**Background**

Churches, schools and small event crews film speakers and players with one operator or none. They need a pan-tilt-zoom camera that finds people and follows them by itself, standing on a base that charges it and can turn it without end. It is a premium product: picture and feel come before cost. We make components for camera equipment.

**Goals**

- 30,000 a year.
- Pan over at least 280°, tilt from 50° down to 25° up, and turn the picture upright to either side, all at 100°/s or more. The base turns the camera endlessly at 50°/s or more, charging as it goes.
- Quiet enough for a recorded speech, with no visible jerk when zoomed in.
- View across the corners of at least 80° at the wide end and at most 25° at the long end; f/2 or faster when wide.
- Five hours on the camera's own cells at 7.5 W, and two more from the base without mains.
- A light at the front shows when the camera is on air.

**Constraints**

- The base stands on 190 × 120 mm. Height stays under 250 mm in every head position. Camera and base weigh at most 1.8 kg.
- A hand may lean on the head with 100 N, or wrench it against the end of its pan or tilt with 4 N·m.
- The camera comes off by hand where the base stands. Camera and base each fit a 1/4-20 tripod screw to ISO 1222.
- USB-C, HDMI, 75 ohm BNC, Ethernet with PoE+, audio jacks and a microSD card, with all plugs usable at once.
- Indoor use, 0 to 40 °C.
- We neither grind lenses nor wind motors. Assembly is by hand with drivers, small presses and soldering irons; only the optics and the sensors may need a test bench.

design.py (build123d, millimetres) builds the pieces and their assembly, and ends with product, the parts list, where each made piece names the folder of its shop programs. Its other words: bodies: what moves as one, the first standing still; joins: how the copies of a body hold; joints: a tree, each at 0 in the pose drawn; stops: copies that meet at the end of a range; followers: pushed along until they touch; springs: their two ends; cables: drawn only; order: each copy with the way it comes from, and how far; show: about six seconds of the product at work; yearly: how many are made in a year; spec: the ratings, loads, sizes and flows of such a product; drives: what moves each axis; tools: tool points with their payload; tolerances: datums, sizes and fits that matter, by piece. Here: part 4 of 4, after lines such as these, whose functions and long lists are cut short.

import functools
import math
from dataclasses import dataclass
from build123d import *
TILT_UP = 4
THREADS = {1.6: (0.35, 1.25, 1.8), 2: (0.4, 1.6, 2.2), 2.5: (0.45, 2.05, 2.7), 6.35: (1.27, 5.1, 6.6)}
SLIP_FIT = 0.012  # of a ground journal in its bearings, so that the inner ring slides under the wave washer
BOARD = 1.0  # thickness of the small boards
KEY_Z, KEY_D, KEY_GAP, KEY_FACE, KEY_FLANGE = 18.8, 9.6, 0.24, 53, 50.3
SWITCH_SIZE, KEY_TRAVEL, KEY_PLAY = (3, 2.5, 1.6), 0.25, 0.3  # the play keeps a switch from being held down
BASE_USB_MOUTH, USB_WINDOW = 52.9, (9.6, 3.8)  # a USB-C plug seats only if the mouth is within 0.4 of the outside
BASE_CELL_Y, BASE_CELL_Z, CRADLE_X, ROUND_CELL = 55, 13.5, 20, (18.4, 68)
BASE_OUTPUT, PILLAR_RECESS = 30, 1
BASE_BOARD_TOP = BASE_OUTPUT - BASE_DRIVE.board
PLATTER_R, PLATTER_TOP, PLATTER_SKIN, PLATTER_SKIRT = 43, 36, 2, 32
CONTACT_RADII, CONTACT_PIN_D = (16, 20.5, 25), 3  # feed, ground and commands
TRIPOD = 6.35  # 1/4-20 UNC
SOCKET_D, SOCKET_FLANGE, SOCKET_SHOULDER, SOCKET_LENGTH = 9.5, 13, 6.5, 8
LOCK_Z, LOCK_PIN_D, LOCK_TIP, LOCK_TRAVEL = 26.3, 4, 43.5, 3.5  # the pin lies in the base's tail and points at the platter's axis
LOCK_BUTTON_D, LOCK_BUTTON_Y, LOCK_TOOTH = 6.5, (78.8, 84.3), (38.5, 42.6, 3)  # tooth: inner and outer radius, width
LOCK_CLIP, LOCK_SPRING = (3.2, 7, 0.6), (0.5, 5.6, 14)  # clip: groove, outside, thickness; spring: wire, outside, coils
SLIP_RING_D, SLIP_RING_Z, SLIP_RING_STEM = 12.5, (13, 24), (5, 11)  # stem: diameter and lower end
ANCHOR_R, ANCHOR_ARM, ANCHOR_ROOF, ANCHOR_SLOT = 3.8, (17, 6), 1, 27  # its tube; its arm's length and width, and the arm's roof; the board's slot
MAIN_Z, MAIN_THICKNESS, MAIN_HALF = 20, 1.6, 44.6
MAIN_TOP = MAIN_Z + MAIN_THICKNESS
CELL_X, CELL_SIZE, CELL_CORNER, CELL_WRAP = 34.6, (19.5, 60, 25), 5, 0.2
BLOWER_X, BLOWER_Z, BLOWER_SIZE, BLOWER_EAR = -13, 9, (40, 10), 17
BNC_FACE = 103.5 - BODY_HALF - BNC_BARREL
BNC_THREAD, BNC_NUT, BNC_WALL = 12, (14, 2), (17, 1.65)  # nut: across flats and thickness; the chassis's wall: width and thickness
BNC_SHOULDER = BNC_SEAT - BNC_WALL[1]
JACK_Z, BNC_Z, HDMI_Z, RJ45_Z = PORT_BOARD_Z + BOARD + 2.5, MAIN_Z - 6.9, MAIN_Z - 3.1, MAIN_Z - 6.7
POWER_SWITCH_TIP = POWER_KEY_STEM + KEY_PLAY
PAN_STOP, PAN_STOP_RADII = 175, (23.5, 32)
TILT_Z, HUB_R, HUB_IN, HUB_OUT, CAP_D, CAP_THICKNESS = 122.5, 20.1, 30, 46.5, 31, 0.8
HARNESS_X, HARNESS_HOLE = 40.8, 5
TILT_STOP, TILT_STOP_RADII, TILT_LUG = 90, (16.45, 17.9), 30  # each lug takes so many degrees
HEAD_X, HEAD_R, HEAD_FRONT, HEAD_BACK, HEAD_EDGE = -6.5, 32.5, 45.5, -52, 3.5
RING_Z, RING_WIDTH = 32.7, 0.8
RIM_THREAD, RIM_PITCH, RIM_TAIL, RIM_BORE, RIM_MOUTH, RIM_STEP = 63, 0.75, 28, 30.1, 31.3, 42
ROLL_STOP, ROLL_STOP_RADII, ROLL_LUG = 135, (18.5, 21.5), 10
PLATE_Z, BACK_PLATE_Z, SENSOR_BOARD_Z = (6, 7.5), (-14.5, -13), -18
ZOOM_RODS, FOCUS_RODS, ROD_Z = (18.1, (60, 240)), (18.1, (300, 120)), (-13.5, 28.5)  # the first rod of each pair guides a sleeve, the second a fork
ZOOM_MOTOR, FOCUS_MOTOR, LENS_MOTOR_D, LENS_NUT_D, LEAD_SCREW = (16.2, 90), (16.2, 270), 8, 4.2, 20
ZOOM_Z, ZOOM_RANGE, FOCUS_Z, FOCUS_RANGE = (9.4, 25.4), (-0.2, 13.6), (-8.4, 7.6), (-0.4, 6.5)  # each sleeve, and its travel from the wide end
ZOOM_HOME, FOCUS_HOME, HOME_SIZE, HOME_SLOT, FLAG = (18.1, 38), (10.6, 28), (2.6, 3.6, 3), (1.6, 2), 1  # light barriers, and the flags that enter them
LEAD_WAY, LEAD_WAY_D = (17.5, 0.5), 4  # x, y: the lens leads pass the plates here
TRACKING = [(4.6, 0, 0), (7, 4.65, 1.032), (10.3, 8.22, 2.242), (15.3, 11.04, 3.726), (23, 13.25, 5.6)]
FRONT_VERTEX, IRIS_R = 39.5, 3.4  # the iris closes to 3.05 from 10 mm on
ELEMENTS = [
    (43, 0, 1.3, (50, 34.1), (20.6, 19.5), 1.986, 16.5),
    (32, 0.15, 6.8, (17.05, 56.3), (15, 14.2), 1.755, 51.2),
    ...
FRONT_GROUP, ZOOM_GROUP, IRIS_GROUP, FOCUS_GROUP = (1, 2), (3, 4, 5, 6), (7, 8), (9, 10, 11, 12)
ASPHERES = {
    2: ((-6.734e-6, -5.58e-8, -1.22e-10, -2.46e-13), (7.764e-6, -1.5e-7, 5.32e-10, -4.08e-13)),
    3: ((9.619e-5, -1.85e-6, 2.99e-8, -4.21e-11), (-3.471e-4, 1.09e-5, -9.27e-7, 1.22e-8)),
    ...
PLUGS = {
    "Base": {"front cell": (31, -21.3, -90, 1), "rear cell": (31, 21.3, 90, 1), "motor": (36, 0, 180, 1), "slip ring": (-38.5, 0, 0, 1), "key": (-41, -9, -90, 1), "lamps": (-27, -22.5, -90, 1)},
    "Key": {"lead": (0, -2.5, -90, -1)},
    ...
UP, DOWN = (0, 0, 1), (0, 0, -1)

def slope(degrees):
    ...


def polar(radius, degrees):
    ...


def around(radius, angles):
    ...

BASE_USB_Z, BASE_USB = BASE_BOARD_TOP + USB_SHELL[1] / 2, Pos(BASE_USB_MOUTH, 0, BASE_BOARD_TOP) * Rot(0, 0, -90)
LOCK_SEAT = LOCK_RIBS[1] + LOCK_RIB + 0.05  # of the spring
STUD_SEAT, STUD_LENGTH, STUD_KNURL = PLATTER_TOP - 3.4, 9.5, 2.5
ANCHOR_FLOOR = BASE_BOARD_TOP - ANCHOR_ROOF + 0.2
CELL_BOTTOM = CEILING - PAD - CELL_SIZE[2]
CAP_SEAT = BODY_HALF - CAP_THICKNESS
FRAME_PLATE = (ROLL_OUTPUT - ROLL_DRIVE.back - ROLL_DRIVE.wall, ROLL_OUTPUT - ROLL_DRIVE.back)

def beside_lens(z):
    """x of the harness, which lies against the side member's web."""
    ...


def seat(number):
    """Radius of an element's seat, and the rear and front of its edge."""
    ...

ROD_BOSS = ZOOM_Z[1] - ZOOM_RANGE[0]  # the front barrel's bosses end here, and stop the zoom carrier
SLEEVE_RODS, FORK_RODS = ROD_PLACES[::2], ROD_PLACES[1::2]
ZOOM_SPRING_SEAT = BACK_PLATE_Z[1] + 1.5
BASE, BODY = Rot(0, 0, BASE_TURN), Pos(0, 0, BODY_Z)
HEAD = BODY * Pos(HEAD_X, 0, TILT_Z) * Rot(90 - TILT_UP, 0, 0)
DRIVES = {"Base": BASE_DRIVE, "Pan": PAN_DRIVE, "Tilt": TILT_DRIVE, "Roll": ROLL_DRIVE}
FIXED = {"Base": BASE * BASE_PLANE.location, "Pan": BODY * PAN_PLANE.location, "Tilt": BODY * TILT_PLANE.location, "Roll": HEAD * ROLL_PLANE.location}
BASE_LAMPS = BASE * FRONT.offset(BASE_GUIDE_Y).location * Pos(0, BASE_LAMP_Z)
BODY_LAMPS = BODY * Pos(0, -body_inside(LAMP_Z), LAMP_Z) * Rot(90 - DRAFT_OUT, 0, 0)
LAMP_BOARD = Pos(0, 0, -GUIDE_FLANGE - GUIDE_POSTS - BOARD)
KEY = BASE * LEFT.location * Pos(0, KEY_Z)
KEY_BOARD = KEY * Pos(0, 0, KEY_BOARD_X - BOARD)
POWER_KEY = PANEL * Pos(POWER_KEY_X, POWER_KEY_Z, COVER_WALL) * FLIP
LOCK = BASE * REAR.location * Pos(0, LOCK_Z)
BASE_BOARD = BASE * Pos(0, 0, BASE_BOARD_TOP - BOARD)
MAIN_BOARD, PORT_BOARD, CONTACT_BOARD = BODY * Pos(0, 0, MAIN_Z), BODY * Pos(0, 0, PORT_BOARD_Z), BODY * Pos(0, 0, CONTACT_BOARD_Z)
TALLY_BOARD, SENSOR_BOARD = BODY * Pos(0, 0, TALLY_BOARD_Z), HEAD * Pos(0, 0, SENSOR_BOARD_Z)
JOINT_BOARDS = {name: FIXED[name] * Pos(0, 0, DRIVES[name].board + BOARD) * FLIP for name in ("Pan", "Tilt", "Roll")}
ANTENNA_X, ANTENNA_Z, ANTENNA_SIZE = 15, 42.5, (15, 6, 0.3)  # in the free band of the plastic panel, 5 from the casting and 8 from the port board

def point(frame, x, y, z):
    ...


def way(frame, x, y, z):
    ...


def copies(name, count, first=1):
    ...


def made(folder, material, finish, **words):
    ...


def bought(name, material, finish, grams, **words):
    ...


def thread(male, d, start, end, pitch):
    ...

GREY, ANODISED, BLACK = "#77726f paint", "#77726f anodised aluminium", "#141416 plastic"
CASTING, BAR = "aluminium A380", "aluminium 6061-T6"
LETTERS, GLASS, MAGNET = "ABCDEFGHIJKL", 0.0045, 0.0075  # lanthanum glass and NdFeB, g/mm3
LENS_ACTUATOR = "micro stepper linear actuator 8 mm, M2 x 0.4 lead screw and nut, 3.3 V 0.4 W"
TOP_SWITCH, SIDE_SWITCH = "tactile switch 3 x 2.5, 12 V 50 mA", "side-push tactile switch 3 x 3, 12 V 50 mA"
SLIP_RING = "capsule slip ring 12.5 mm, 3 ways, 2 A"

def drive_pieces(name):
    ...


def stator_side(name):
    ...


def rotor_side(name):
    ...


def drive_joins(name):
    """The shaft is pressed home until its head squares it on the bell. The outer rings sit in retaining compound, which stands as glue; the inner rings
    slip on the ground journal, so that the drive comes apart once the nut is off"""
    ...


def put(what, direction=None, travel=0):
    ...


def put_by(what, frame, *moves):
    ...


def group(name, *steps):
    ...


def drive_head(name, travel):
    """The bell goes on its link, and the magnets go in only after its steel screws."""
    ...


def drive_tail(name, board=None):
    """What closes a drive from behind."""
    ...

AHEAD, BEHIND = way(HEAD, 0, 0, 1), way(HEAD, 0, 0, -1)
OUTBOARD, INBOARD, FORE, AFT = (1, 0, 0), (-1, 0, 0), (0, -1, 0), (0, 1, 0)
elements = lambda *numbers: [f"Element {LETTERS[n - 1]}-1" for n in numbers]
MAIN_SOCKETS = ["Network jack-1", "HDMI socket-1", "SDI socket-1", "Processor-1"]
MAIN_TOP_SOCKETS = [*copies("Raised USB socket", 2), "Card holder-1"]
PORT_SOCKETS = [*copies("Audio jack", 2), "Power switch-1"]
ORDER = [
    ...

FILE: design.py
    group("main board", put("Main board-1"), put(MAIN_SOCKETS, DOWN, 10), put(MAIN_TOP_SOCKETS, UP, 10)),
    group("port board", put("Port board-1"), put([*PORT_SOCKETS, "Power plunger-1"], UP, 10)),
    group("chassis", put("Chassis-1"), put("Tripod socket-3", UP, 25), put("Heat sink-1", UP, 20), put(copies("Sink screw", 2), DOWN, 10), put("Processor thermal pad-1", UP, 5),
          put("Blower-1", UP, 15), put(copies("Blower screw", 2), UP, 20), put("@main board", UP, 20), put("SDI nut-1", AFT, 15)),
    group("port panel", put("Port panel-1"), put(copies("Antenna", 2), FORE, 5), put("Power key-1", FORE, 6)),
    group("bottom", put("Bottom cover-1"), put("Contact board-1", DOWN, 5), put("Camera foot-1", DOWN, 5)),
    *(group(f"cell {k}", put(f"Camera cell-{k}"), put(f"Cell pad-{k}", UP, 5), {"put": [f"Cell wrap-{k}"], "in_place": "wound"}, put(f"Cell cushion-{k}", DOWN, 5),
            put(f"Cell tray-{k}", DOWN, 5)) for k in (1, 2)),
    group("body lamps", put("Body light guide-1"), put("Lamp board-2", way(BODY_LAMPS, 0, 0, -1), 5)),
    group("camera", put("Body shell-1"), put_by("@body lamps", BODY, (0, 5, 0), (0, 0, -20)),
          put("@Pan stator half", UP, 22), put(copies("Pan flange screw", 3), DOWN, 40), put("@gimbal", UP, 28), *drive_tail("Pan", "Joint board-1"), put("@cell 1", DOWN, 50), put("@cell 2", DOWN, 50),
          put_by("Vent grille-1", BODY, (-6, 0, 0), (0, 0, -20)), put_by("Vent grille-2", BODY, (6, 0, 0), (0, 0, -20)), put("@port board", DOWN, 40), put(copies("Port board screw", 2), DOWN, 40),
          # The main board is plugged up 30 outside the shell, on its leads' service loops, and the card holder then passes the grille
          put_by("@chassis", BODY, (0.9, 0, 0), (0, 0, -46)), put(copies("Chassis screw", 4), DOWN, 30),
          put("@port panel", AFT, 15), put(copies("Panel screw", 2), AFT, 15), put("@bottom", DOWN, 10), put(copies("Cover screw", 4), DOWN, 10)),
    # The slip ring's leads are soldered to the pins while the bell lies beside the platter
    group("turning unit", put("Platter-1"), put("Mounting stud-1", DOWN, 18), put(copies("Contact pin", 3), DOWN, 12), put("Platter pad-1", UP, 10), *drive_head("Base", 10),
          put("@Base stator half", DOWN, 26), *drive_tail("Base"), put("Slip ring anchor-1", DOWN, 15)),
    group("base board", put("Base board-1"), put("USB socket-1", UP, 6)),
    group("key board", put("Key board-1"), put(["Key switch-1", "Key plunger-1"], way(KEY, 0, 0, 1), 5)),
    group("nose", put("Base panel-1"), put("Base light guide-1", way(BASE, *AFT), 20), put("Lamp board-1", way(BASE, *AFT), 20)),
    group("housing", put("Base housing-1"), put_by("@nose", BASE, (0, 8, 0), (0, 0, -32)), put_by("Base key-1", BASE, (10, 0, 0), (0, 0, -26)), put("@key board", DOWN, 26),
          put("Lock spring-1", DOWN, 28), put("Lock pin-1", way(LOCK, 0, 0, 1), 42), put("Lock clip-1", DOWN, 28)),
    *(group(f"base cell {k}", put(f"Base cell-{k}"), {"put": copies("Cell band", 2, 2 * k - 1), "in_place": "wound"},
            put(f"Cell end pad-{2 * k - 1}", way(BASE, -1, 0, 0), 5), put(f"Cell end pad-{2 * k}", way(BASE, 1, 0, 0), 5)) for k in (1, 2)),
    put("Base floor-1"), put(copies("Tripod socket", 2), UP, 25),
    put("@base board", UP, 20), put(copies("Base board screw", 4), UP, 20), put("@base cell 1", UP, 20), put("@base cell 2", UP, 20),
    # All later plugs lie outside the drive's flange. Those of the key and the lamps go in while the housing stands on its side next to the floor
    put("@turning unit", UP, 20), put(copies("Base flange screw", 3), DOWN, 20), {**put_by("@housing", BASE, (0.9, 0, 0), (0, 0, 7), (-1.3, 0, 0), (0, 0, 40)), "turn": {"at": point(BASE, BASE_USB_MOUTH, 0, BASE_USB_Z), "axis": way(BASE, 0, 1, 0), "angle": 2.5}},  # hooked over the socket and swung down
    put(copies("Housing screw", 4), DOWN, 30), put(copies("Foot pad", 2), DOWN, 5),
    put("@camera", UP, 12),
]

# ---------------------------------------------------------------- Cables, all
BOARD_FRAMES = {"Base": BASE_BOARD, "Key": KEY_BOARD, "Contact": CONTACT_BOARD, "Main": MAIN_BOARD, "Port": PORT_BOARD, "Tally": TALLY_BOARD, "Sensor": SENSOR_BOARD}
CORE_COLOURS = ("red", "black", "white", "yellow", "blue")
WIRE_UP, MOUTH, CELL_PLUG = 0.8, 2.1, (1.4, 4.2)  # a plug's wires over its board, and its mouth from its middle; the same of the cells' larger plugs


def on(body, frame, *places):
    return [(body, Vector(*point(frame, *place))) for place in places]


def plug(body, board, name, straight=0, frame=None):
    """A plug's mouth, and the corner straight in front of it."""
    x, y, facing, side = PLUGS[board][name]
    up, mouth = CELL_PLUG if name.endswith("cell") else (WIRE_UP, MOUTH)
    z = (MAIN_THICKNESS if board == "Main" else BOARD) + up if side > 0 else -up
    return on(body, frame or BOARD_FRAMES[board], *((x + dx, y + dy, z) for dx, dy in (polar(mouth + reach, facing) for reach in sorted({0, straight}))))


def cable(count, d, *runs):
    """So many cores side by side through the corners, each corner rounded to a little over three diameters."""
    corners = [corner for run in runs for corner in run]
    ways = [(b - a).normalized() for (_, a), (_, b) in zip(corners, corners[1:])]
    apart = d / 2 / math.sin(math.pi / count) if count > 1 else 0
    across = (ways[0].cross(Vector(UP)) if abs(ways[0].Z) < 0.9 else Plane((0, 0, 0), z_dir=ways[0]).x_dir).normalized()
    stations = [(*corners[0], ways[0], across)]
    for (body, corner), before, after in zip(corners[1:], ways, ways[1:]):
        angle = before.get_angle(after)
        reach = (3.15 * d + apart) * slope(angle / 2)
        if reach > 0.05:
            stations.append((body, corner - before * reach, before, across))
            across = across.rotate(Axis((0, 0, 0), before.cross(after)), angle)
        stations.append((body, corner + after * reach, after, across))
    stations.append((*corners[-1], ways[-1], across))
    cores = []
    for k, colour in enumerate(CORE_COLOURS[:count] if count > 1 else ["grey"]):
        u, v = polar(apart, 360 * k / count)
        through = [[body, [round(c, 2) for c in at + side * u + along.cross(side) * v], [round(c, 3) for c in along]] for body, at, along, side in stations]
        cores.append({"d": d, "finish": f"{colour} rubber", "through": through})
    return cores


def motor_lead(name, body):
    """From the winding through the flange, and through a joint board's notch, to the driver."""
    d = DRIVES[name]
    turn = d.board - WIRE_UP if name == "Base" else d.board + BOARD + WIRE_UP
    down = on(body, FIXED[name], (d.flange_circle, 0, d.core + d.stack + d.winding), (d.flange_circle, 0, turn))
    return cable(3, 0.6, down, plug(body, "Base", "motor") if name == "Base" else plug(body, "Joint", "motor", 0, JOINT_BOARDS[name]))


def bus_in(body, name):
    return plug(body, "Joint", "bus in", 3.6, JOINT_BOARDS[name])[::-1]


def bus_out(body, name):
    return plug(body, "Joint", "bus out", 4.7, JOINT_BOARDS[name])


def lens_lead(count, place, entry, *start):
    """place: where in the plates' hole it runs."""
    x, y = LEAD_WAY[0] + place[0], LEAD_WAY[1] + place[1]
    return cable(count, 0.35, on("lens", HEAD, *start, (x, y, entry), (x, y, SENSOR_BOARD_Z - WIRE_UP), (PLUGS["Sensor"]["lens"][0] + MOUTH, y, SENSOR_BOARD_Z - WIRE_UP)))


def pin_lead(k):
    """From the slip ring to a sprung pin, in a loop under the platter."""
    y, r, z = 0.9 * (k - 1), CONTACT_RADII[k], PLATTER_SKIRT
    return cable(1, 0.7, on("body", Location(), (2.5, y, SLIP_RING_Z[1]), (2.5, y, 28), (6.8, y, z + 0.6), (12.5, y, z + 0.6), (15, y - 4, z - 0.5), (35 - k, y - 4, z - 0.5), (35 - k, 7 - k, z - 0.5),
                            (r, 7 - k, z), (r, 0.5, z)))


UNDER_TABLE, UNDER_RIB, BEHIND_FRAME = 57.8, 55.1, FRAME_PLATE[0] - 2
LOW, UNDER_ROOF, ON_MAIN, ON_PLATE = BASE_BOARD_TOP + WIRE_UP, ANCHOR_FLOOR - 1, MAIN_TOP + WIRE_UP, PLATE_Z[1] + 0.6
LOOP_TOP, BUS_LOOP, VIDEO_LOOP = 45, 26.4, 24.6  # heights of the service loops in the body
CELL_LEAD, CELL_LOOP_X = 1.1, 20.3  # 22 AWG, for 5 A

# Rails
#   12 V, 3 A     USB-C power delivery at the base, fused at 3.5 A. Its charger takes 0.8 A through a diode, and the camera's feed the rest.
#   12 V feed     from that supply; by slip ring, sprung pins and contact rings. Without it, 10.2 V and 0.8 A from the base's cells through a step-up converter,
#                 which has its own enable. The feed has an electronic limiter that trips at 1.75 A, below the slip ring's 2 A, and a load switch that keeps the pins dead until the third pin's level shows the camera.
#   12 V, 1.5 A   at the camera from those rings, USB-C or the isolated 24 W PoE+ module, each through a diode, then a 2.5 A fuse.
#                 The charger keeps its input to 1.5 A, and to 0.8 A while the base runs on its cells. It charges to 8.68 V, the base's to 8.4 V; each has a safety timer.
#   7.6 V, 2.9 A peak    the camera's two cells in series, each with its protection and thermistor, balanced, on 5 A plugs and fused at 4 A; 7.2 V and 2 A in the base likewise.
#                 Behind each fuse is a load switch, which the power key turns on and off. Only the key's controller stays on, at a few microamperes.
#   5 V, 3.3 V, 1.8 V, 1.2 V, 1.1 V and 0.9 V    from converters on the main board; the base, joint and sensor boards make their own
# Loads and inputs
#   Pan, tilt and roll motors, 0.6 A peak each (0.7 A on full cells): the DRV8311 of their joint board, by the motor lead. A 14-bit MA730 on the same board reads the angle.
#   Base motor, 0.6 A peak: the DRV8311 and MA730 of the base board. Its commands and its angle go by the third pin and the slip ring's third way.
#   The pan board has a lead of its own (7.6 V behind a 1 A fuse, and two signal wires). The bus (the same behind a 2 A fuse; 1.6 A peak on 2 A plugs)
#   runs from the main board to the tilt, roll and sensor boards in turn, through the hollow shafts.
#   Zoom and focus steppers and the iris: two DRV8410 and a DRV8837 on the sensor board, by the lens leads, which also reach each group's home sensor.
#   Image sensor: four lanes in a micro-coaxial bundle to the main board, beside the bus. Inertial sensor: on the sensor board, read over the bus.
#   Blower: a transistor on the main board. Tally: the tilt board. Charge lamps: the main and base boards.
#   There are no brakes and no stop button: the power keys cut the drivers' supply, and a watchdog disarms them.
# The crimped contacts of the bus and of the motors' leads go into their plugs after threading. The video lead comes ready-made:
# its slim plug passes a 2.8 bore lengthwise, and goes through the frame sleeve before that is pressed flat.
# Leads that cross from one half of a housing to the other have a service loop, and are 65 to 140 long.
LEADS = [
    *(motor_lead(name, body) for name, body in (("Base", "base"), ("Pan", "body"), ("Tilt", "arm"), ("Roll", "head"))),
    # Base
    *(cable(4, CELL_LEAD, on("base", BASE, (31, side * (BASE_CELL_Y - ROUND_CELL[0] / 2), BASE_CELL_Z), (31, side * 39, BASE_CELL_Z)), plug("base", "Base", name, 5)[::-1])
      for side, name in ((-1, "front cell"), (1, "rear cell"))),
    cable(3, 0.4, plug("base", "Key", "lead", 4.2), on("base", BASE, (-44.4, -28, 10), (-44.4, -28, 21), (-34, -26, 21), (-34, -26, 10)), plug("base", "Base", "key", 10)[::-1]),

    cable(5, 0.4, plug("base", "Lamp", "lead", 8.9, BASE_LAMPS * LAMP_BOARD), on("base", BASE, (11, -66, 26), (11, -47, 25), (11, -41, 14), (24, -41, 14), (24, -39, 20), (-27, -39, 20)),
          plug("base", "Base", "lamps", 11)[::-1]),
    cable(3, 0.7, on("base", BASE, (0, 0, SLIP_RING_STEM[1]), (0, 0, UNDER_ROOF), (-ANCHOR_ARM[0] - 2, 0, UNDER_ROOF), (2.5 - ANCHOR_SLOT, 0, LOW + 0.2)), plug("base", "Base", "slip ring")),
    *(pin_lead(k) for k in range(3)),
    # Body
    cable(3, 0.7, plug("body", "Contact", "lead", 1.9), on("body", BODY, (0, -30.5, 7.6), (-24, -30, 7.6), (-24, -30, 14.5), (-5, -29, 14.5)), plug("body", "Main", "dock", 4.9)[::-1]),
    *(cable(4, CELL_LEAD, on("body", BODY, (side * (CELL_X - CELL_SIZE[0] / 2), -19, CELL_BOTTOM + 3.2), (side * CELL_LOOP_X, -19, CELL_BOTTOM + 3.2), (side * CELL_LOOP_X, -19, LOOP_TOP),
                             (side * CELL_LOOP_X, PLUGS["Main"][name][1], LOOP_TOP)), plug("body", "Main", name, 4.3)[::-1])
      for side, name in ((-1, "left cell"), (1, "right cell"))),
    cable(2, 0.6, on("body", BODY, (BLOWER_X - 19, -6, MAIN_Z - 1.4)), plug("body", "Main", "blower", 1.5)[::-1]),
    cable(5, 0.4, plug("body", "Lamp", "lead", 8, BODY_LAMPS * LAMP_BOARD), on("body", BODY, (10, -42, LOOP_TOP), (0, -42, LOOP_TOP)), plug("body", "Main", "lamps", 4.1)[::-1]),
    cable(5, 0.6, plug("body", "Port", "lead", 6.4), on("body", BODY, (25.5, 40, 26.5), (25.5, 32, 26), (14, 32, 26), (14, 41.6, 24.8)), plug("body", "Main", "ports", 4)[::-1]),
    cable(1, 0.8, on("body", BODY, (ANTENNA_SIZE[0] / 2 - ANTENNA_X, 44.4, ANTENNA_Z), (7, 44.1, ANTENNA_Z - 4), (7, 44.1, ON_MAIN), (19.5, 41, ON_MAIN)), plug("body", "Main", "left antenna", 9.4)[::-1]),
    cable(1, 0.8, on("body", BODY, (18, 44.4, ANTENNA_Z - ANTENNA_SIZE[1] / 2), (18, 44.1, 28.5), (20.7, 44.1, ON_MAIN)), plug("body", "Main", "right antenna", 10.6)[::-1]),
    # The pan board's own lead, and the bus, link by link
    cable(4, 0.6, plug("body", "Main", "pan", 3), on("body", BODY, (3, -30, LOOP_TOP), (9, -30, LOOP_TOP), (9, -26, BUS_LOOP), (3.6, -10, BUS_LOOP), (3.6, 9.6, BUS_LOOP)), bus_in("body", "Pan")),
    cable(4, 0.6, plug("body", "Main", "bus", 3), on("body", BODY, (-6, -30, LOOP_TOP), (0, -30, LOOP_TOP), (0, -26, BUS_LOOP), (0, -1.5, BUS_LOOP)),
          on("arm", BODY, (0, -1.5, UNDER_TABLE), (HARNESS_X + 0.6, -1, UNDER_TABLE), (HARNESS_X + 0.6, -1, TILT_Z - 15)), bus_in("arm", "Tilt")),
    cable(4, 0.6, bus_out("arm", "Tilt"), on("head", HEAD, (beside_lens(0), 1.5, 0), (beside_lens(BEHIND_FRAME), 1.5, BEHIND_FRAME)), bus_in("head", "Roll")),
    cable(4, 0.6, bus_out("head", "Roll"), plug("lens", "Sensor", "bus", 4.8)[::-1]),
    cable(3, 0.4, plug("arm", "Tally", "lead", 12), on("arm", BODY, (34.4, -18.6, UNDER_RIB), (37.6, -12, UNDER_RIB), (HARNESS_X - 1.2, -6, UNDER_TABLE), (HARNESS_X - 1.2, -1, UNDER_TABLE), (HARNESS_X - 1.2, -1, TILT_Z - 16)),
          plug("arm", "Joint", "tally", 3, JOINT_BOARDS["Tilt"])[::-1]),
    # Video, from end to end
    cable(1, 1.5, plug("body", "Main", "video", 5), on("body", BODY, (7.5, -21.6, VIDEO_LOOP), (7.5, -9, VIDEO_LOOP), (-17, -9, VIDEO_LOOP), (-17, 1.2, VIDEO_LOOP), (0, 1.2, VIDEO_LOOP)),
          on("arm", BODY, (0, 1.2, UNDER_TABLE), (HARNESS_X, 1.2, UNDER_TABLE), (HARNESS_X, 1.2, TILT_Z - 17), (CAP_SEAT - 1.3, 0.6, TILT_Z - 8), (CAP_SEAT - 1.3, 0.4, TILT_Z - 0.6)),
          on("head", HEAD, (beside_lens(0), -0.6, 0), (beside_lens(BEHIND_FRAME), -0.6, BEHIND_FRAME), (14, -1, HEAD_BACK + 2.4), (0.6, -1, HEAD_BACK + 2.4)),
          on("lens", HEAD, (0.6, 0.6, SENSOR_BOARD_Z - WIRE_UP)), plug("lens", "Sensor", "video")),
    # Lens: the two motors, the iris and the two home sensors
    lens_lead(4, (0.3, 1.2), 2, (LENS_MOTOR_D / 2, ZOOM_MOTOR[0], 2), (9.5, 10, 2)),
    lens_lead(4, (0.3, -1.2), ON_PLATE, (LENS_MOTOR_D / 2, -FOCUS_MOTOR[0], ON_PLATE), (8.5, -9.5, ON_PLATE)),
    lens_lead(2, (0, 0), ON_PLATE, (11.5, LEAD_WAY[1], ON_PLATE)),
    lens_lead(3, (1.2, 0.3), ON_PLATE, (*polar(ZOOM_HOME[0], ZOOM_HOME[1] - 5.7), ON_PLATE)),
    lens_lead(3, (-0.9, 0.6), BACK_PLATE_Z[1] + 0.6, (*polar(FOCUS_HOME[0] + HOME_SIZE[0] / 2, FOCUS_HOME[1] - 6), BACK_PLATE_Z[1] + 0.6)),
]

product = {
    "name": "Three-axis auto-tracking PTZ camera on a rotating charging base",
    "yearly": 30000,
    "pieces": {
        "Base floor": made("base_floor", CASTING, "black paint"),
        "Base housing": made("base_housing", "PC-ABS V0", GREY),
        "Base panel": made("base_panel", "PC-ABS V0", GREY),
        "Base light guide": made("base_light_guide", "PC", "#cfe0ff plastic"),
        "Base key": made("base_key", "PC", GREY),
        "Platter": made("platter", CASTING, "black paint"),
        "Lock pin": made("lock_pin", "stainless steel 304", "stainless steel"),
        "Lock clip": {"bought": f"DIN6799 {LOCK_CLIP[0]}"},
        "Lock spring": bought("compression spring, wire 0.5, outside 5.6, 14 coils, free length 34", "stainless spring steel 301", "stainless steel", 0.35),
        "Slip ring anchor": made("slip_ring_anchor", "PC", BLACK),
        "Cell band": bought("adhesive foam tape 10 x 1.3, one turn", "foam", "black foam", 0.1),
        "Cell end pad": bought("adhesive foam disc 10 x 1.5", "foam", "black foam", 0.02),
        "Camera foot": made("camera_foot", "rubber", "black rubber"),
        "Platter pad": made("platter_pad", "silicone", "black rubber"),
        "Foot pad": made("foot_pad", "silicone", "black rubber"),
        "Cell pad": made("cell_pad", "foam", "black foam"),
        "Cell cushion": made("cell_cushion", "foam", "black foam"),
        "Cell tray": made("cell_tray", "PC-ABS V0", BLACK),
        "Cell wrap": bought("polyimide insulating tape, three layers", "polyimide", "#c8861e plastic", 1.4),
        "Tripod socket": made("tripod_socket", "stainless steel 303", "stainless steel", threads=[thread(False, TRIPOD, 0, SOCKET_LENGTH, THREADS[TRIPOD][0])]),
        "Body shell": made("body_shell", CASTING, GREY),
        "Bottom cover": made("bottom_cover", "PC-ABS V0", BLACK),
        "Chassis": made("chassis", CASTING, "aluminium"),
        "Heat sink": made("heat_sink", "aluminium 6063-T6", "aluminium"),
        "Port panel": made("port_panel", "PC-ABS V0", BLACK),
        "Power key": made("power_key", "PC", "#303034 plastic"),
        "Vent grille": made("vent_grille", "PC-ABS", GREY),
        "Body light guide": made("body_light_guide", "PC", "#cfe0ff plastic"),
        "Turntable arm": made("turntable_arm", CASTING, GREY),
        "Arm cover": made("arm_cover", "PC-ABS", GREY),
        "Hub ring": made("hub_ring", "PC-ABS", GREY),
        "Hub cap": made("hub_cap", "aluminium 5052-H32", ANODISED),
        "Tally window": made("tally_window", "PC", BLACK),
        "Tally light guide": made("tally_light_guide", "PC", "white plastic"),
        "Head shell": made("head_shell", CASTING, GREY, threads=[thread(False, RIM_THREAD, RIM_TAIL - 1, RING_Z, RIM_PITCH)]),
        "Rear cap": made("rear_cap", "PC-ABS", GREY),
        "Red ring": made("red_ring", BAR, "#d01c2c anodised aluminium"),
        "Front rim": made("front_rim", BAR, ANODISED, threads=[thread(True, RIM_THREAD, RIM_TAIL + 0.5, RING_Z - 1.2, RIM_PITCH)]),
        "Balance ring": made("balance_ring", "brass C360", "brass"),
        "Bezel": made("bezel", "PC", "#2c2b2e plastic"),
        "Head frame": made("head_frame", CASTING, "aluminium"),
        "Lens cradle": made("lens_cradle", CASTING, "aluminium"),
        "Lens front ring": made("lens_front_ring", "PC", BLACK),
        "Front barrel": made("front_barrel", "PC", "#2c2b2e plastic"),
        "Rear barrel": made("rear_barrel", "PC", BLACK),
        "Lens back plate": made("lens_back_plate", "PC", BLACK),
        "Zoom carrier": made("zoom_carrier", "PC", BLACK),
        "Focus carrier": made("focus_carrier", "PC", BLACK),
        **{name: made(name.lower().replace(" ", "_"), "FR4", "green") for name in ("Base board", "Key board", "Lamp board", "Contact board", "Main board", "Port board", "Joint board", "Tally board", "Sensor board")},
        **{piece: words for name in DRIVES for piece, words in drive_pieces(name).items()},
        **{f"Element {letter}": bought(f"coated {'aspheric ' * (k in ASPHERES)}glass lens element no. {k}, {d} mm, index {index}, Abbe {abbe}, to the prescription", "glass", "clear",
                                       round(d * d * (thickness + seat(k)[2] - seat(k)[1]) / 2 * math.pi / 4 * GLASS, 1))
           for k, (letter, (d, _, thickness, _, _, index, abbe)) in enumerate(zip(LETTERS, ELEMENTS), 1)},
        "Infrared filter": bought("infrared cut filter glass 13 x 11 x 0.5", "glass", "clear", 0.2),
        "Iris": bought("iris diaphragm unit 23 mm, 3.3 V", "PC", BLACK, 1),
        **{name: bought("hardened and ground guide rod 2 e6 x 42", "stainless steel 420", "stainless steel", 1) for name in ("Zoom rod", "Focus rod")},
        **{name: bought("compression spring, wire 0.18, outside 2.9, 26 coils, free length 31", "stainless spring steel 301", "stainless steel", 0.05) for name in ("Zoom spring", "Focus spring")},
        "Home sensor": bought("miniature photo-interrupter with leads, 3.3 V 5 mA", "PA6", BLACK, 0.05),
        "Sensor shim": bought("shim washer 2 x 3.6, picked from 0.1 to 0.3", "stainless steel 304", "stainless steel", 0.01),
        "Sensor gasket": made("sensor_gasket", "foam", "black foam"),
        "Lens motor": bought(LENS_ACTUATOR, "steel", "steel", 2.5),
        "Lead nut": bought(LENS_ACTUATOR, "PA6", "white plastic", 0.1),
        "Image sensor": bought("CMOS image sensor 1/1.5 inch, 50 MP, 0.6 W", "ceramic", "#2f5fa8 plastic", 1),
        "Processor": bought("camera processor with neural engine, HDMI and BT.1120 outputs and 2 GB LPDDR4 in its package, BGA 400, 4.5 W", "epoxy", BLACK, 1.5),
        "Processor thermal pad": bought("thermal pad 17 x 17 x 1.5, 6 W/mK", "silicone", "#7fa6c9 plastic", 0.9),
        "Sensor thermal pad": bought("thermal pad 7 x 3.6 x 1.5, 6 W/mK", "silicone", "#7fa6c9 plastic", 0.1),
        "Blower": bought("blower fan 40 x 40 x 10, 5 V 0.5 W", "PBT-GF30", BLACK, 12),
        "Camera cell": bought("lithium-polymer cell 3.8 V 5000 mAh with protection and thermistor", "lithium-polymer", "aluminium", 80),
        "Base cell": bought("lithium-ion cell 18650 3.6 V 3400 mAh, sleeved, with leads, protection and thermistor", "lithium-ion", "#2a62b8 plastic", 48),
        "Antenna": bought("flexible Wi-Fi antenna 15 x 6, 2.4 and 5 GHz, with lead", "polyimide", BLACK, 0.05),
        "USB socket": bought("USB-C receptacle with four through-hole shell legs", "stainless steel 304", "nickel", 0.8),
        "Raised USB socket": bought("USB-C receptacle, raised, centre height 4.3, with four through-hole shell legs", "stainless steel 304", "nickel", 1.3),
        "Network jack": bought("RJ45 jack with magnetics and PoE+ rectifier bridges, and four through-hole shield legs", "PBT-GF30", "nickel", 7),
        "HDMI socket": bought("HDMI type A receptacle with four through-hole shell legs", "brass C260", "nickel", 2),
        "SDI socket": bought("right-angle bulkhead BNC socket 75 ohm, through-hole, M12 x 0.75", "brass C360", "nickel", 11,
                             threads=[{"male": True, "d": BNC_THREAD, "pitch": 0.75, "from": [0, BNC_SHOULDER - BNC_FACE, BNC_Z - MAIN_Z], "to": [0, 0, BNC_Z - MAIN_Z]}]),
        "SDI nut": bought("thin panel nut M12 x 0.75, 14 across flats", "brass C360", "nickel", 0.9, threads=[thread(False, BNC_THREAD, 0, BNC_NUT[1], 0.75)]),
        "Card holder": bought("push-push microSD card holder, 1.4 high", "stainless steel 304", "nickel", 0.6),
        "Audio jack": bought("3.5 mm jack socket", "PA6", BLACK, 0.6),
        "Key switch": bought(TOP_SWITCH, "PA6", BLACK, 0.02),
        "Key plunger": bought(TOP_SWITCH, "PA6", BLACK, 0.001),
        "Power switch": bought(SIDE_SWITCH, "PA6", BLACK, 0.02),
        "Power plunger": bought(SIDE_SWITCH, "PA6", BLACK, 0.001),
        "Harness sleeve": bought("silicone sleeving 5.2 x 4.2, 42 long", "silicone", "black rubber", 0.4),
        "Frame sleeve": bought("silicone sleeving 4 x 3.5, 32 long", "silicone", "black rubber", 0.1),
        "Slip ring case": bought(SLIP_RING, "ABS", BLACK, 3),
        "Slip ring core": bought(SLIP_RING, "ABS", BLACK, 1),
        "Contact pin": bought("spring contact pin 2 A, stroke 1.5, in a barbed insulating sleeve", "brass C360", "gold", 0.2),
        "Mounting stud": bought("knurled press-in stud 1/4-20 x 3/8", "stainless steel 304", "stainless steel", 3, threads=[thread(True, TRIPOD, STUD_KNURL + 1, STUD_LENGTH, THREADS[TRIPOD][0])]),
        "Base board screw": {"bought": "ISO7045 M2x5"},
        "Housing screw": {"bought": "TAPPING 2.2x9.5"},
        "Cover screw": {"bought": "ISO10642 M2x5"},
        "Chassis screw": {"bought": "ISO7045 M2.5x25"},
        "Sink screw": {"bought": "ISO7045 M2x6"},
        "Blower screw": {"bought": "ISO7045 M2x6"},
        "Port board screw": {"bought": "ISO7045 M2x5"},
        "Panel screw": {"bought": "ISO10642 M2x5"},
        "Frame screw": {"bought": "ISO10642 M2x6"},
        "Cradle screw": {"bought": "TAPPING 2.2x19"},
        "Sensor screw": {"bought": "TAPPING 1.7x5"},
        "Barrel screw": {"bought": "TAPPING 1.7x6"},
    },
    "bodies": {
        "base": ["Base floor-1", "Base housing-1", *stator_side("Base")],
        "body": ["Body shell-1", *rotor_side("Base"), "Slip ring case-1", "Platter-1", "Platter pad-1", "Mounting stud-1", *copies("Contact pin", 3), "Bottom cover-1", "Camera foot-1", "Contact board-1", "SDI nut-1",
                 *copies("Cover screw", 4), "Chassis-1", "Tripod socket-3", *copies("Chassis screw", 4), "Heat sink-1", *copies("Sink screw", 2), "Processor thermal pad-1", "Blower-1",
                 *copies("Blower screw", 2), "Main board-1", *MAIN_SOCKETS, *MAIN_TOP_SOCKETS, "Port board-1", *PORT_SOCKETS, *copies("Port board screw", 2), "Port panel-1", *copies("Cell pad", 2),
                 *copies("Panel screw", 2), *copies("Antenna", 2), *copies("Camera cell", 2), *copies("Cell wrap", 2), *copies("Cell cushion", 2), *copies("Cell tray", 2),
                 *copies("Vent grille", 2), "Body light guide-1", "Lamp board-2", *stator_side("Pan"), "Joint board-1"],
        "arm": ["Turntable arm-1", *rotor_side("Pan"), "Arm cover-1", "Harness sleeve-1", "Hub ring-1", "Hub cap-1", "Tally window-1", "Tally light guide-1", "Tally board-1", *stator_side("Tilt"), "Joint board-2"],
        "head": ["Head shell-1", *rotor_side("Tilt"), "Rear cap-1", "Red ring-1", "Front rim-1", "Balance ring-1", "Bezel-1", "Head frame-1", "Frame sleeve-1", *copies("Frame screw", 4), *stator_side("Roll"), "Joint board-3"],
        "lens": ["Lens cradle-1", *rotor_side("Roll"), *copies("Cradle screw", 4), "Sensor thermal pad-1", "Sensor board-1", "Image sensor-1", *copies("Sensor screw", 3), "Lens back plate-1",
                 "Infrared filter-1", "Rear barrel-1", "Front barrel-1", *copies("Barrel screw", 2), "Lens front ring-1", "Iris-1", *copies("Zoom rod", 2), *copies("Focus rod", 2),
                 *copies("Lens motor", 2), *copies("Home sensor", 2), *copies("Sensor shim", 3), "Sensor gasket-1", "Zoom spring-1", "Focus spring-1", *elements(*FRONT_GROUP, *IRIS_GROUP)],
        "zoom group": ["Zoom carrier-1", "Lead nut-1", *elements(*ZOOM_GROUP)],
        "focus group": ["Focus carrier-1", "Lead nut-2", *elements(*FOCUS_GROUP)],
        "base key": ["Base key-1"], "base switch": ["Key plunger-1"],
        "power key": ["Power key-1"], "power switch": ["Power plunger-1"],
        "lock pin": ["Lock pin-1", "Lock clip-1"],
    },
    # Machine screws come with a locking patch, and the front rim goes in with thread locker
    "joins": [
        *(join for name in DRIVES for join in drive_joins(name)),
        *([a, b, "glue"] for a, b in [
            ("Base panel-1", "Base housing-1"), ("Base light guide-1", "Base panel-1"), ("Lamp board-1", "Base light guide-1"), ("Key board-1", "Base housing-1"),
            *((c, "Base floor-1") for c in copies("Foot pad", 2)), *((f"{foam}-{k}", f"Base cell-{(k + 1) // 2}") for foam in ("Cell band", "Cell end pad") for k in range(1, 5)),
            ("Slip ring case-1", "Base shaft-1"), ("Slip ring anchor-1", "Slip ring core-1"), ("Platter pad-1", "Platter-1"), ("Camera foot-1", "Bottom cover-1"),
            ("Contact board-1", "Bottom cover-1"), ("Processor thermal pad-1", "Heat sink-1"), *((c, "Port panel-1") for c in copies("Antenna", 2)),
            *((c, "Body shell-1") for c in copies("Cell pad", 2) + copies("Vent grille", 2) + ["Body light guide-1"]), *zip(copies("Camera cell", 2), copies("Cell pad", 2)),
            *zip(copies("Cell wrap", 2), copies("Camera cell", 2)), *((f"Cell cushion-{k}", f"{face}-{k}") for k in (1, 2) for face in ("Cell wrap", "Cell tray")), ("Lamp board-2", "Body light guide-1"),
            *((c, "Turntable arm-1") for c in ("Arm cover-1", "Hub ring-1", "Tally window-1", "Tally board-1")), ("Hub cap-1", "Hub ring-1"), ("Tally light guide-1", "Tally window-1"),
            ("Rear cap-1", "Head shell-1"), ("Frame sleeve-1", "Head frame-1"), ("Bezel-1", "Front rim-1"), ("Balance ring-1", "Front rim-1"), ("Sensor thermal pad-1", "Lens cradle-1"), ("Infrared filter-1", "Lens back plate-1"),
            *((c, "Front barrel-1") for c in elements(*FRONT_GROUP) + ["Lens front ring-1"] + copies("Zoom rod", 2) + copies("Focus rod", 2)), ("Home sensor-2", "Lens back plate-1"), ("Sensor gasket-1", "Image sensor-1"),
            *((c, "Rear barrel-1") for c in elements(*IRIS_GROUP) + ["Iris-1", "Home sensor-1"] + copies("Lens motor", 2)),
            *((c, "Zoom carrier-1") for c in elements(*ZOOM_GROUP)), *((c, "Focus carrier-1") for c in elements(*FOCUS_GROUP))]),
        *([c, "Base floor-1", "press"] for c in copies("Tripod socket", 2)), ["Tripod socket-3", "Chassis-1", "press"], ["Harness sleeve-1", "Turntable arm-1", "press"],
        *([c, "Platter-1", "press"] for c in copies("Contact pin", 3) + ["Mounting stud-1"]),
        ["Lead nut-1", "Zoom carrier-1", "snap"], ["Lead nut-2", "Focus carrier-1", "snap"],
        ["Key switch-1", "Key board-1", "solder"], ["USB socket-1", "Base board-1", "solder"], ["Image sensor-1", "Sensor board-1", "solder"],
        *([c, "Main board-1", "solder"] for c in MAIN_SOCKETS + MAIN_TOP_SOCKETS), *([c, "Port board-1", "solder"] for c in PORT_SOCKETS),
    ],
    # Ranges run from stop to stop; the controller keeps to pan +-160, tilt -60 to +32 and roll +-120. Positive tilt looks up.
    "joints": [
        {"name": "base", "type": "hinge", "on": "base", "moves": "body", "at": [0, 0, BASE_OUTPUT - 10], "axis": UP},
        {"name": "pan", "type": "hinge", "on": "body", "moves": "arm", "at": point(FIXED["Pan"], 0, 0, 10), "axis": UP, "range": [-PAN_STOP, PAN_STOP]},
        {"name": "tilt", "type": "hinge", "on": "arm", "moves": "head", "at": point(FIXED["Tilt"], 0, 0, 10), "axis": INBOARD, "range": [-TILT_STOP - TILT_UP, TILT_STOP - TILT_UP]},
        {"name": "roll", "type": "hinge", "on": "head", "moves": "lens", "at": point(FIXED["Roll"], 0, 0, 10), "axis": AHEAD, "range": [-ROLL_STOP, ROLL_STOP]},
        {"name": "zoom", "type": "slide", "on": "lens", "moves": "zoom group", "at": point(HEAD, *around(*ZOOM_RODS)[0], sum(ZOOM_Z) / 2), "axis": BEHIND, "range": ZOOM_RANGE},
        {"name": "focus", "type": "slide", "on": "lens", "moves": "focus group", "at": point(HEAD, *around(*FOCUS_RODS)[0], sum(FOCUS_Z) / 2), "axis": AHEAD, "range": FOCUS_RANGE},
        {"name": "base key", "type": "slide", "on": "base", "moves": "base key", "at": point(KEY, 0, 0, KEY_FLANGE), "axis": way(KEY, 0, 0, -1), "range": [0, KEY_PLAY + KEY_TRAVEL]},
        {"name": "base switch", "type": "slide", "on": "base", "moves": "base switch", "at": point(KEY_BOARD, 0, 0, BOARD + 1), "axis": way(KEY, 0, 0, -1), "range": [0, KEY_TRAVEL]},
        {"name": "power key", "type": "slide", "on": "body", "moves": "power key", "at": point(POWER_KEY, 0, 0, 0), "axis": FORE, "range": [0, KEY_PLAY + KEY_TRAVEL]},
        {"name": "power switch", "type": "slide", "on": "body", "moves": "power switch", "at": point(POWER_KEY, 0, 0, -POWER_SWITCH_TIP), "axis": FORE, "range": [0, KEY_TRAVEL]},
        {"name": "platter lock", "type": "slide", "on": "base", "moves": "lock pin", "at": point(LOCK, 0, 0, LOCK_SEAT - 1), "axis": way(LOCK, 0, 0, -1), "range": [0, LOCK_TRAVEL]},
    ],
    "followers": [{"joint": "base switch", "between": ["Key plunger-1", "Base key-1"], "toward": -1}, {"joint": "power switch", "between": ["Power plunger-1", "Power key-1"], "toward": -1}],
    "springs": [{"copy": "Lock spring-1", "from": ["lock pin", point(LOCK, 0, 0, LOCK_BUTTON_Y[0])], "to": ["base", point(LOCK, 0, 0, LOCK_SEAT)]},
                {"copy": "Zoom spring-1", "from": ["lens", point(HEAD, *SLEEVE_RODS[0], ZOOM_SPRING_SEAT)], "to": ["zoom group", point(HEAD, *SLEEVE_RODS[0], ZOOM_Z[0])]},
                {"copy": "Focus spring-1", "from": ["focus group", point(HEAD, *SLEEVE_RODS[1], FOCUS_Z[1])], "to": ["lens", point(HEAD, *SLEEVE_RODS[1], ROD_BOSS)]}],
    "stops": [
        *({"joint": "pan", "at": at, "between": ["Turntable arm-1", "Body shell-1"]} for at in (-PAN_STOP, PAN_STOP)),
        *({"joint": "tilt", "at": at - TILT_UP, "between": ["Head shell-1", "Turntable arm-1"]} for at in (-TILT_STOP, TILT_STOP)),
        *({"joint": "roll", "at": at, "between": ["Lens cradle-1", "Head frame-1"]} for at in (-ROLL_STOP, ROLL_STOP)),
        *({"joint": "zoom", "at": at, "between": ["Zoom carrier-1", stop]} for at, stop in zip(ZOOM_RANGE, ("Front barrel-1", "Rear barrel-1"))),
        *({"joint": "focus", "at": at, "between": ["Focus carrier-1", stop]} for at, stop in zip(FOCUS_RANGE, ("Lens back plate-1", "Rear barrel-1"))),
        {"joint": "base key", "at": 0, "between": ["Base key-1", "Base housing-1"]}, {"joint": "base switch", "at": KEY_TRAVEL, "between": ["Key plunger-1", "Key switch-1"]},
        {"joint": "power key", "at": 0, "between": ["Power key-1", "Port panel-1"]}, {"joint": "power switch", "at": KEY_TRAVEL, "between": ["Power plunger-1", "Power switch-1"]},
        *({"joint": "platter lock", "at": at, "between": ["Lock clip-1", "Base housing-1"]} for at in (0, LOCK_TRAVEL)),
    ],
    # Direct drives. Rated: 5 kPa of air-gap shear, at about 0.4 A. Peak: the 0.6 A that the cells drive through 12 ohms
    "drives": [
        *({"joint": name.lower(), "by": [f"{name} stator-1", f"{name} rotor-1"], "rated": rated, "peak": round(1.5 * rated, 3), "speed": speed, "brake": False}
          for name, rated, speed in (("Base", 0.13, 60), ("Pan", 0.06, 120), ("Tilt", 0.027, 120), ("Roll", 0.028, 120))),
        *({"joint": joint, "by": [f"Lens motor-{k}", f"Lead nut-{k}"], "rated": 0.8, "peak": 1.2, "speed": 10} for k, joint in ((1, "zoom"), (2, "focus"))),
    ],
    "tools": [{"on": "Element A-1", "at": point(HEAD, 0, 0, FRONT_VERTEX), "payload_kg": 0}],  # it carries nothing but its own lens
    "tolerances": {f"{name} shaft": {"features": [{"at": [(d.shaft - SLIP_FIT) / 2, 0, d.flange], "size": "js5"}]} for name, d in DRIVES.items()},  # the journals
    "cables": [core for lead in LEADS for core in lead],
    "order": ORDER,
    "show": [
        {"light": True, "move": {"pan": -70, "tilt": -20}, "seconds": 1},
        {"move": {"pan": 110, "tilt": 25, "zoom": TRACKING[-1][1], "focus": TRACKING[-1][2]}, "seconds": 1.5},
        {"move": {"pan": 0, "tilt": 0, "roll": 90}, "seconds": 1},
        {"move": {"base": 90, "pan": -90, "roll": 0, "zoom": 0, "focus": 0}, "seconds": 1.5},
        {"move": {"base": 0, "pan": 0}, "seconds": 1.5},
    ],
    "spec": {"grams": 1516, "volts": 7.6, "watts": 7.5, "run_hours": 5, "mates": [[c, "1/4-20"] for c in copies("Tripod socket", 3)],
             # A hand leaning on the head, or wrenching it against a stop
             "loads": [{"on": "Head shell-1", "newtons": 100, "way": DOWN, "at": point(HEAD, 0, HEAD_R, 0)}, {"joint": "pan", "newton_metres": 4}, {"joint": "tilt", "newton_metres": 4}]},
}
